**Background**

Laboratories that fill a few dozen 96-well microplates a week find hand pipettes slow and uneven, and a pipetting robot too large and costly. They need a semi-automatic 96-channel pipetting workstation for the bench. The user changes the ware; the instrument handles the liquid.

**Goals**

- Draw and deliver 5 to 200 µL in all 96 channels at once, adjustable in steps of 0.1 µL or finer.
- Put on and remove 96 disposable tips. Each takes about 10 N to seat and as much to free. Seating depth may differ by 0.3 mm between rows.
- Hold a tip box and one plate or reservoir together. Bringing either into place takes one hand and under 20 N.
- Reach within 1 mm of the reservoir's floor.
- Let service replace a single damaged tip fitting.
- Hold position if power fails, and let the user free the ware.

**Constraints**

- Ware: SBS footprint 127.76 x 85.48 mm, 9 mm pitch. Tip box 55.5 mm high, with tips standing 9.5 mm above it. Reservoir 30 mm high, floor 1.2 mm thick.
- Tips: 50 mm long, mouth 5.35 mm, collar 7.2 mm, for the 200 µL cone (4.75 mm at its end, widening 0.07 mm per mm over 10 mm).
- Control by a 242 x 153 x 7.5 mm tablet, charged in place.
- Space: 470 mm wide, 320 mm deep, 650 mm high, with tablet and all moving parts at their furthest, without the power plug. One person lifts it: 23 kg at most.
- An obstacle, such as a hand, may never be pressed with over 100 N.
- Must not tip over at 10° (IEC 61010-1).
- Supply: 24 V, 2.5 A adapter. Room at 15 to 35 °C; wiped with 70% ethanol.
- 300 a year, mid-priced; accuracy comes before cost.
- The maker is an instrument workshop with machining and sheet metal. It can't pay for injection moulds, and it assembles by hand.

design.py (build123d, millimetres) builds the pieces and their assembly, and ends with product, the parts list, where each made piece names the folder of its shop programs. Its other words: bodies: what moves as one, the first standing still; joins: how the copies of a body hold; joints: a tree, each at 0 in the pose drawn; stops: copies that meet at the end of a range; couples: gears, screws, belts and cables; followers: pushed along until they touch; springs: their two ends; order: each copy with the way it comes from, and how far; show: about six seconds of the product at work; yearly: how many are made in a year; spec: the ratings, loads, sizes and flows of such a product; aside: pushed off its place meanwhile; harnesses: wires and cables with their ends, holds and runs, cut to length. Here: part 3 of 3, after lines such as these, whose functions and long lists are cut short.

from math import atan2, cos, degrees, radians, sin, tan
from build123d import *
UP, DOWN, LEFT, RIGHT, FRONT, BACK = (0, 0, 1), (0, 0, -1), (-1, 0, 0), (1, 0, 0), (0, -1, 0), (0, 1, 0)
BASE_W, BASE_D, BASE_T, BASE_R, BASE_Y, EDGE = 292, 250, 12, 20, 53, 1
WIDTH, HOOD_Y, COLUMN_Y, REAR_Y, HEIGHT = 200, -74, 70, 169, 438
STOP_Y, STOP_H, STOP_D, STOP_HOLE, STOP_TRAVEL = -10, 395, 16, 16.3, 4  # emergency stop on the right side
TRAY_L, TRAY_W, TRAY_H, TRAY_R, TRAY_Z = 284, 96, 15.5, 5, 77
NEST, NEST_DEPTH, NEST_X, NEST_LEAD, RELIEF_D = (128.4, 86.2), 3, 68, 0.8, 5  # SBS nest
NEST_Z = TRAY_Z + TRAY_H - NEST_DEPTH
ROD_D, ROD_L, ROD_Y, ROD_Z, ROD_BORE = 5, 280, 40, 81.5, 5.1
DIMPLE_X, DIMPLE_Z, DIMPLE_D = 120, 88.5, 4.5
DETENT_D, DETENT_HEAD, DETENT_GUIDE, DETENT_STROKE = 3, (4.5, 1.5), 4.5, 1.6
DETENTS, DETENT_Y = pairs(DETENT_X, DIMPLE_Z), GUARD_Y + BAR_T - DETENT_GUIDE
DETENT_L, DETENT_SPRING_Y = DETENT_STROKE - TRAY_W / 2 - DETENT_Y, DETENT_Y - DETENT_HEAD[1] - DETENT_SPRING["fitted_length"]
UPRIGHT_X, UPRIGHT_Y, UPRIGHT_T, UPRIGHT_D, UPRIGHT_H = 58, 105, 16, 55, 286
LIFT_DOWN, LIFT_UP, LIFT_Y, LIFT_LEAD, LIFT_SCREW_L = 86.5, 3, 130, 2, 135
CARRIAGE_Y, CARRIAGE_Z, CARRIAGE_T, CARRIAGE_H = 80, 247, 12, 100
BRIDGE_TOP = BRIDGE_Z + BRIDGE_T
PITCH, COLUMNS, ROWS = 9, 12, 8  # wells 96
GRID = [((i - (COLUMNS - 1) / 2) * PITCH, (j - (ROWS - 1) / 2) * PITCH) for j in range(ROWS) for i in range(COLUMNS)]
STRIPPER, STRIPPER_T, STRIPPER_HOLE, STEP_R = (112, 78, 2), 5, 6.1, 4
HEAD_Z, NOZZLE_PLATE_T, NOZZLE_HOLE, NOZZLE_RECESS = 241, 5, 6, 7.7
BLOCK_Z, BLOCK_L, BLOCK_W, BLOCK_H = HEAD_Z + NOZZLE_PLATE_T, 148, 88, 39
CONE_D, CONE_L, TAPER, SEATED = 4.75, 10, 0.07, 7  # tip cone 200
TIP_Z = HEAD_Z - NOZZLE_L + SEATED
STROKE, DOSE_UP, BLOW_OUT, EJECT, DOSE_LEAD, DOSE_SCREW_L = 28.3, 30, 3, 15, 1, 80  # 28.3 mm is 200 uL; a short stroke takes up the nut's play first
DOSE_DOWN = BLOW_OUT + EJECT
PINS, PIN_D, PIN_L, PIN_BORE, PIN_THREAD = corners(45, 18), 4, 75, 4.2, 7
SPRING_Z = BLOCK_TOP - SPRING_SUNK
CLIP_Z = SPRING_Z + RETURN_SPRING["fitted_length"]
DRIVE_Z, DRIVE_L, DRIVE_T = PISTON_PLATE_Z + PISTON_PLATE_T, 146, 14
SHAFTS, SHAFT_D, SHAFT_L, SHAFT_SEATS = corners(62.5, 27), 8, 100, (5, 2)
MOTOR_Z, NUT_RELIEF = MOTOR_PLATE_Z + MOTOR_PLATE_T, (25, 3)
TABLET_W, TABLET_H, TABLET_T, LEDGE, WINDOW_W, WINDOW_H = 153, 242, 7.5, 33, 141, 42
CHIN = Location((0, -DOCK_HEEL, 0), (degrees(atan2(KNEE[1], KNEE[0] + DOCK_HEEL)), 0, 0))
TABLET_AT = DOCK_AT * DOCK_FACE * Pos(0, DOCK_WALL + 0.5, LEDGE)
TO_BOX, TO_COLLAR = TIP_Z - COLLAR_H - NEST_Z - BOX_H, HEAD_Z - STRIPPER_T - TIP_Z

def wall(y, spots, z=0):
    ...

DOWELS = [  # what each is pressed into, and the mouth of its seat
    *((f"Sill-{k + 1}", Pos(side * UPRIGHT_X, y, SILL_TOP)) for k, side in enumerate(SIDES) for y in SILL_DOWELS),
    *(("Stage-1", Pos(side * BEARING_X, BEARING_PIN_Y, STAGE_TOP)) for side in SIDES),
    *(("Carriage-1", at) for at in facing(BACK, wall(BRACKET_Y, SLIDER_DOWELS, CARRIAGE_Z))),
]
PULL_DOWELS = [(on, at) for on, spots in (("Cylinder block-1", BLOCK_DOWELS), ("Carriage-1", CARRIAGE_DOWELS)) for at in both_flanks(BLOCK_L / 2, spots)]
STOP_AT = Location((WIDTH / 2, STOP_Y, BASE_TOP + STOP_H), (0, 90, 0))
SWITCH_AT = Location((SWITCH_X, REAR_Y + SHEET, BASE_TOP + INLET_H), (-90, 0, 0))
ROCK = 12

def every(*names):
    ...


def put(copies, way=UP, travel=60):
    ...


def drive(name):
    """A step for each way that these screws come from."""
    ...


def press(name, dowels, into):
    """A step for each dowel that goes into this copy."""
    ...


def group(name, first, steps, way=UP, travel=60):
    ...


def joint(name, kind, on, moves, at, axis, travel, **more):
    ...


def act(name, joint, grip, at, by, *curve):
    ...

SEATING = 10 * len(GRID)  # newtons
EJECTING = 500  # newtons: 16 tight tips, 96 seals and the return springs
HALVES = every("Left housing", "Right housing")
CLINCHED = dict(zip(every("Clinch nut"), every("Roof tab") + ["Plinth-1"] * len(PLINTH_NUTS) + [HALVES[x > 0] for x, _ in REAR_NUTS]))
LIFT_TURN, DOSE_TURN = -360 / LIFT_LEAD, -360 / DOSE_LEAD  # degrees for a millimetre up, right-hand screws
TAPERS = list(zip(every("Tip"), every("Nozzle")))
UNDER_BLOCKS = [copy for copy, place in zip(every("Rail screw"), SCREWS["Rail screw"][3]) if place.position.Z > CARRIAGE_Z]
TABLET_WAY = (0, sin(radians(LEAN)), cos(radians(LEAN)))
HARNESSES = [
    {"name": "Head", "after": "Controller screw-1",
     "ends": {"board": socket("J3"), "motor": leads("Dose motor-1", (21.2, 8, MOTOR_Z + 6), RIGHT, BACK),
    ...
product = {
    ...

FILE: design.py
    "joints": [
        joint("tray", "slide", "frame", "tray", (0, -ROD_Y, ROD_Z), RIGHT, [-NEST_X, NEST_X], holds_by=["Detent pin-1", "Tray-1"]),
        *(joint(name, "slide", "frame", name, at, BACK, [-DETENT_STROKE, 0]) for at, name in zip(wall(DETENT_Y, DETENTS), ("left detent", "right detent"))),
        joint("lift motor", "hinge", "frame", "lift spindle", (0, LIFT_Y, BRIDGE_TOP), UP, [LIFT_UP * LIFT_TURN, -LIFT_DOWN * LIFT_TURN], after={"tray": -NEST_X}),
        joint("lift", "slide", "frame", "head", (UPRIGHT_X, UPRIGHT_Y, CARRIAGE_Z), UP, [-LIFT_DOWN, LIFT_UP], after={"tray": -NEST_X}),
        joint("dose motor", "hinge", "head", "dose spindle", (0, 0, MOTOR_Z), UP, [DOSE_UP * DOSE_TURN, -DOSE_DOWN * DOSE_TURN]),
        joint("dose", "slide", "head", "pistons", (*SHAFTS[0], DRIVE_Z), UP, [-DOSE_DOWN, DOSE_UP]),
        joint("eject", "slide", "head", "stripper", (*PINS[0], HEAD_Z), UP, [-EJECT, 0]),
        joint("tips", "slide", "head", "tips", (*GRID[0], TIP_Z), DOWN, [0, TO_BOX], comes_out=True, holds_by=["Tip-1", "Nozzle-1"], after={"tray": NEST_X}),
        joint("tip box", "slide", "tray", "tip box", (-NEST_X, 0, NEST_Z), UP, [0, 20], comes_out=True),
        joint("reservoir", "slide", "tray", "reservoir", (NEST_X, 0, NEST_Z), UP, [0, 20], comes_out=True),
        joint("tablet", "slide", "frame", "tablet", TABLET_AT.position, TABLET_WAY, [0, 150], loose=True),
        joint("power", "hinge", "frame", "rocker", SWITCH_AT.position, UP, [0, 2 * ROCK], holds_by=["Rocker-1", "Power switch-1"]),
        joint("stop", "slide", "frame", "stop button", STOP_AT.position, LEFT, [0, STOP_TRAVEL], holds_by=["Stop button-1", "Stop switch-1"]),
    ],
    "stops": [
        {"joint": "tray", "at": NEST_X, "between": ["Tray-1", "Rod bearing-1"]},
        {"joint": "tray", "at": -NEST_X, "between": ["Tray-1", "Rod bearing-2"]},
        {"joint": "left detent", "at": 0, "between": ["Detent pin-1", "Detent bar-1"]},
        {"joint": "right detent", "at": 0, "between": ["Detent pin-2", "Detent bar-1"]},
        {"joint": "lift", "at": LIFT_UP, "between": ["Carriage-1", "Bridge-1"]},
        {"joint": "lift", "at": -LIFT_DOWN, "between": ["Nut bracket-1", "Cross tie-1"]},
        {"joint": "dose", "at": DOSE_UP, "between": ["Linear bearing-1", "Motor plate-1"]},
        {"joint": "dose", "at": -DOSE_DOWN, "between": ["Linear bearing-1", "Cylinder block-1"]},
        {"joint": "eject", "at": 0, "between": ["Stripper-1", "Nozzle plate-1"]},
        {"joint": "tips", "at": TO_BOX, "between": ["Tip-1", "Tip box-1"]},
    ],
    "couples": [
        {"follows": "lift", "drive": "lift motor", "ratio": 1 / LIFT_TURN, "between": ["Lift nut-1", "Lift spindle-1"]},
        {"follows": "dose", "drive": "dose motor", "ratio": 1 / DOSE_TURN, "between": ["Dose nut-1", "Dose spindle-1"]},
    ],
    "followers": [
        {"joint": "eject", "between": ["Ejector pin-1", "Piston plate-1"], "toward": 1},
        {"joint": "left detent", "between": ["Detent pin-1", "Tray-1"], "toward": 1},
        {"joint": "right detent", "between": ["Detent pin-2", "Tray-1"], "toward": 1},
    ],
    "springs": [
        *({"copy": copy, "from": ["head", (*at, SPRING_Z)], "to": ["stripper", (*at, CLIP_Z)]} for copy, at in zip(every("Return spring"), PINS)),
        *({"copy": copy, "from": ["frame", (x, DETENT_SPRING_Y, z)], "to": [body, (x, DETENT_Y - DETENT_HEAD[1], z)]}
          for copy, (x, z), body in zip(every("Detent spring"), DETENTS, ("left detent", "right detent"))),
    ],
    "order": [
        {"put": ["Base-1"]}, put("Foot", DOWN), *drive("Foot screw"), put(["Tie mount-8", "Tie mount-9"]),
        put("Sill"), *press("Dowel", DOWELS, "Sill-1"), *press("Dowel", DOWELS, "Sill-2"),
        *group("plinth", ["Plinth-1"], [put([copy for copy, on in CLINCHED.items() if on == "Plinth-1"], FRONT, 10)]),
        *group("stage", ["Stage-1"], [
            *press("Dowel", DOWELS, "Stage-1"), put("Tray sensor", DOWN), put(["Sensor nut-1", "Sensor nut-2"], DOWN),  # with thread sealant
            *group("guard", ["Detent bar-1"], [put("Detent pin", FRONT), put("Detent spring", FRONT), put("Guard", FRONT), *drive("Guard screw")]),
            *drive("Bar screw")]), *drive("Stage screw"),
        *group("column", every("Upright"), [
            put("Cross tie", BACK), *drive("Tie screw"), put(["Tie mount-7", "Tie mount-10"], LEFT, 15), put(["Tie mount-6"], RIGHT, 15),
            put("Zone sensor", BACK), put(["Sensor nut-3"], FRONT),
            put(every("Lift rail", "Rail block"), FRONT), put([copy for copy in every("Rail screw") if copy not in UNDER_BLOCKS], FRONT, 25),
            {**put(UNDER_BLOCKS, FRONT, 25), "aside": dict.fromkeys(every("Rail block"), (0, 0, -90))}]), *drive("Upright screw"), *drive("Sill screw"),
        *group("carriage", ["Carriage-1"], [
            put(["Flag pin-1"]), *press("Dowel", DOWELS, "Carriage-1"), put("Nut bracket", BACK), *drive("Bracket screw"), put(["Tie mount-11"], BACK)], FRONT),
        *drive("Carriage screw"), put("Slot shutter", FRONT), *drive("Shutter screw"),
        *group("nut", ["Load cell-1"], [put("Lift nut"), *drive("Lift nut screw")]),
        put("Bridge"), *drive("Bridge screw"), put(every("Lift motor", "Lift spindle"), UP, 170), *drive("Lift motor screw"),
        *drive("Load cell screw"),  # last, when the nut has found the spindle
        put(["Home sensor-1"]), *drive("Lift sensor screw"), put(["Cable post-2", "Cable post-3"]),
        put("Column face", UP, 340), *drive("Face screw"),
        *group("head", ["Cylinder block-1"], [
            put("Nozzle seal", DOWN, 10), put("Nozzle", DOWN, 20), put("Nozzle plate", DOWN), *drive("Nozzle plate screw"),
            put("Piston seal", UP, 10), put("Seal retainer"), *drive("Retainer screw"),
            *group("stripper", ["Stripper-1"], [put("Ejector pin"), *drive("Stripper screw")], DOWN, 110), put("Return spring"), put("Clip", LEFT, 8),
            put("Guide shaft"), *drive("Shaft screw"),
            *group("pistons", ["Piston plate-1"], [
                put("Piston", UP, 85), put("Piston pad"),
                *group("drive", ["Drive plate-1"], [put(["Flag pin-2"]), put("Dose nut"), *drive("Dose nut screw")]),
                *drive("Drive plate screw"), put("Linear bearing")], UP, 140),
            *group("motor", ["Motor plate-1"], [
                put(every("Dose motor", "Dose spindle"), UP, 90), *drive("Dose motor screw"),
                put(["Home sensor-2", "Cable post-1"]), *drive("Dose sensor screw")], UP, 90), *drive("Motor plate screw"), *drive("Flange screw"),
            put("Left arm", LEFT), put("Right arm", RIGHT), *press("Pull dowel", PULL_DOWELS, "Cylinder block-1"), *drive("Block screw")], FRONT, 180),
        *press("Pull dowel", PULL_DOWELS, "Carriage-1"), *drive("Arm screw"), put("Head skirt", FRONT, 140), *drive("Skirt screw"),
        {"group": "tray", "steps": [{"put": ["Tray-1"]}, put("Rod bearing", DOWN), put("Tray rod", LEFT, 300), *drive("Rod set screw")]},
        {"put": ["@tray"], "path": [[0, 0, 30], [0, -160, 0]]}, put("Thumb screw", UP, 25),
        put("Board spacer", BACK), put("Controller", BACK), *drive("Controller screw"),
        *group("housing", ["Left housing-1"], [
            put("Right housing", RIGHT), put([copy for copy, on in CLINCHED.items() if on in HALVES], FRONT, 10),
            *(step for nut, tab in zip(CLINCHED, every("Roof tab")) for step in group(tab.lower(), [tab], [put([nut], DOWN, 20)])),
            put(["Tie mount-1"], BACK, 10), {"put": every("Tie mount")[1:5], "path": [[-30, 0, 0], [0, 0, 300]]},
            put(every("Stop switch", "Stop button"), RIGHT), put("Stop nut", LEFT, 30),
            *group("dock", ["Dock-1"], [put("Light lens", tuple(Plane(CHIN).z_dir), 10), put("Dock contact", TABLET_WAY, 160),
                                        put("Light board", BACK), *drive("Light board screw")], FRONT),
            *drive("Dock screw")], UP, HEIGHT), *drive("Housing screw"), put("Roof"), *drive("Roof screw"),
        *group("panel", ["Rear panel-1"], [put("Power jack", BACK), put("Jack nut", FRONT), put(every("Power switch", "Rocker"), BACK)], BACK), *drive("Panel screw"),
        put("Tablet", TABLET_WAY, 160), put("Tip", DOWN, 15),
        *({"put": [copy], "path": [[0, 0, 20], [0, -140, 0]]} for copy in every("Tip box", "Reservoir")),
    ],
    "harnesses": HARNESSES,
    "spec": {
        "size": [BASE_W, 276, 564], "volts": 24, "watts": 60,
        "mates": [["Tray-1", "SBS nest"], ["Nozzle-1", "tip cone 200"], ["Cylinder block-1", "pitch 9"]],
        "wetted": ["Tip-1", "Reservoir-1"], "meets": ["water", "ethanol"], "range_c": [15, 35],
        "work": [{"drive": "lift motor", "by": "motor", "out": "lift", "travel": LIFT_DOWN + LIFT_UP, "newtons": SEATING, "rated": 2100},
                 {"drive": "dose motor", "by": "motor", "out": "dose", "travel": DOSE_DOWN + DOSE_UP, "newtons": EJECTING, "rated": 600}],  # N mm at 2 mm a second: 3/4 of holding
        "loads": [{"on": "Cylinder block-1", "newtons": SEATING, "way": UP, "at": (0, 0, BLOCK_Z)},
                  {"on": "Tray-1", "newtons": SEATING, "way": DOWN, "at": (0, 0, NEST_Z)}],
        "acts": [
            act("dock the tablet", "tablet", "Tablet-1", (TABLET_AT * Pos(0, 0, TABLET_H - 20)).position, ["weight"], [150, -4.6], [0, -4.6]),
            act("key press", "power", "Rocker-1", (SWITCH_AT * Pos(-6, 0, 5.5)).position, ["Power switch-1"], [0, 1], [9, 4], [14, 0], [2 * ROCK, -1]),
            act("put the tip box in its nest", "tip box", "Tip box-1", (-NEST_X, -40, NEST_Z + 35), ["weight"], [20, -0.7], [0, -0.7]),
            act("put the reservoir in its nest", "reservoir", "Reservoir-1", (NEST_X + 40, -40, NEST_Z + 22), ["weight"], [20, -0.6], [0, -0.6]),
            act("shift the tray to the other nest", "tray", "Tray-1", (TRAY_L / 2, 0, DIMPLE_Z),
                ["Detent spring-1", "Detent spring-2", ["Detent pin-1", "Tray-1"], ["Detent pin-2", "Tray-1"], ["Tray rod-1", "Rod bearing-1"]],
                [NEST_X, 10], [NEST_X - 1, 11], [NEST_X - 2, 3], [36, 3], [28, 1.3], [-28, 1.3], [-36, 4], [2 - NEST_X, 3], [1 - NEST_X, -2], [-NEST_X, -1.5]),
            act("seat the tips, by motor", "tips", "Tip-1", (*GRID[0], TIP_Z - 5), TAPERS, [SEATED + 3, 0.3], [0.6, 0.3], [0, SEATING]),
            act("eject the tips, by motor", "eject", "Stripper-1", (0, -STRIPPER[1] / 2, HEAD_Z - 2), [*every("Return spring"), *TAPERS[::COLUMNS], *TAPERS[COLUMNS - 1::COLUMNS]],
                [0, 8], [-TO_COLLAR, 17], [-TO_COLLAR - 0.1, 180], [-TO_COLLAR - 2.6, 180], [-TO_COLLAR - 3.1, 21], [-EJECT, 24]),
            act("strike the emergency stop", "stop", "Stop button-1", (STOP_AT * Pos(0, 0, 19)).position, ["Stop switch-1"], [0, 3], [2, 10], [3, 2], [STOP_TRAVEL, 4]),
        ],
    },
    "show": [
        {"light": True, "seconds": 0.3},
        {"move": {"tray": -NEST_X}, "seconds": 0.5},
        {"move": {"lift motor": -80 * LIFT_TURN}, "seconds": 0.8},
        {"move": {"dose motor": STROKE * DOSE_TURN}, "seconds": 0.8},
        {"move": {"dose motor": -BLOW_OUT * DOSE_TURN}, "seconds": 0.7},
        {"move": {"lift motor": 0}, "seconds": 0.6},
        {"move": {"tray": NEST_X}, "seconds": 0.6},
        {"move": {"lift motor": (SEATED - TO_BOX) * LIFT_TURN}, "seconds": 0.6},
        {"move": {"dose motor": -(BLOW_OUT + TO_COLLAR) * DOSE_TURN}, "seconds": 0.3},
        {"move": {"dose motor": -DOSE_DOWN * DOSE_TURN, "tips": EJECT - TO_COLLAR}, "seconds": 0.3},
        {"move": {"lift motor": -TO_BOX / 2 * LIFT_TURN, "dose motor": 0, "tips": TO_BOX / 2}, "seconds": 0.5},
        {"move": {"lift motor": -TO_BOX * LIFT_TURN, "tips": 0}, "seconds": 0.5},
        {"move": {"lift motor": 0}, "seconds": 0.6},
    ],
}
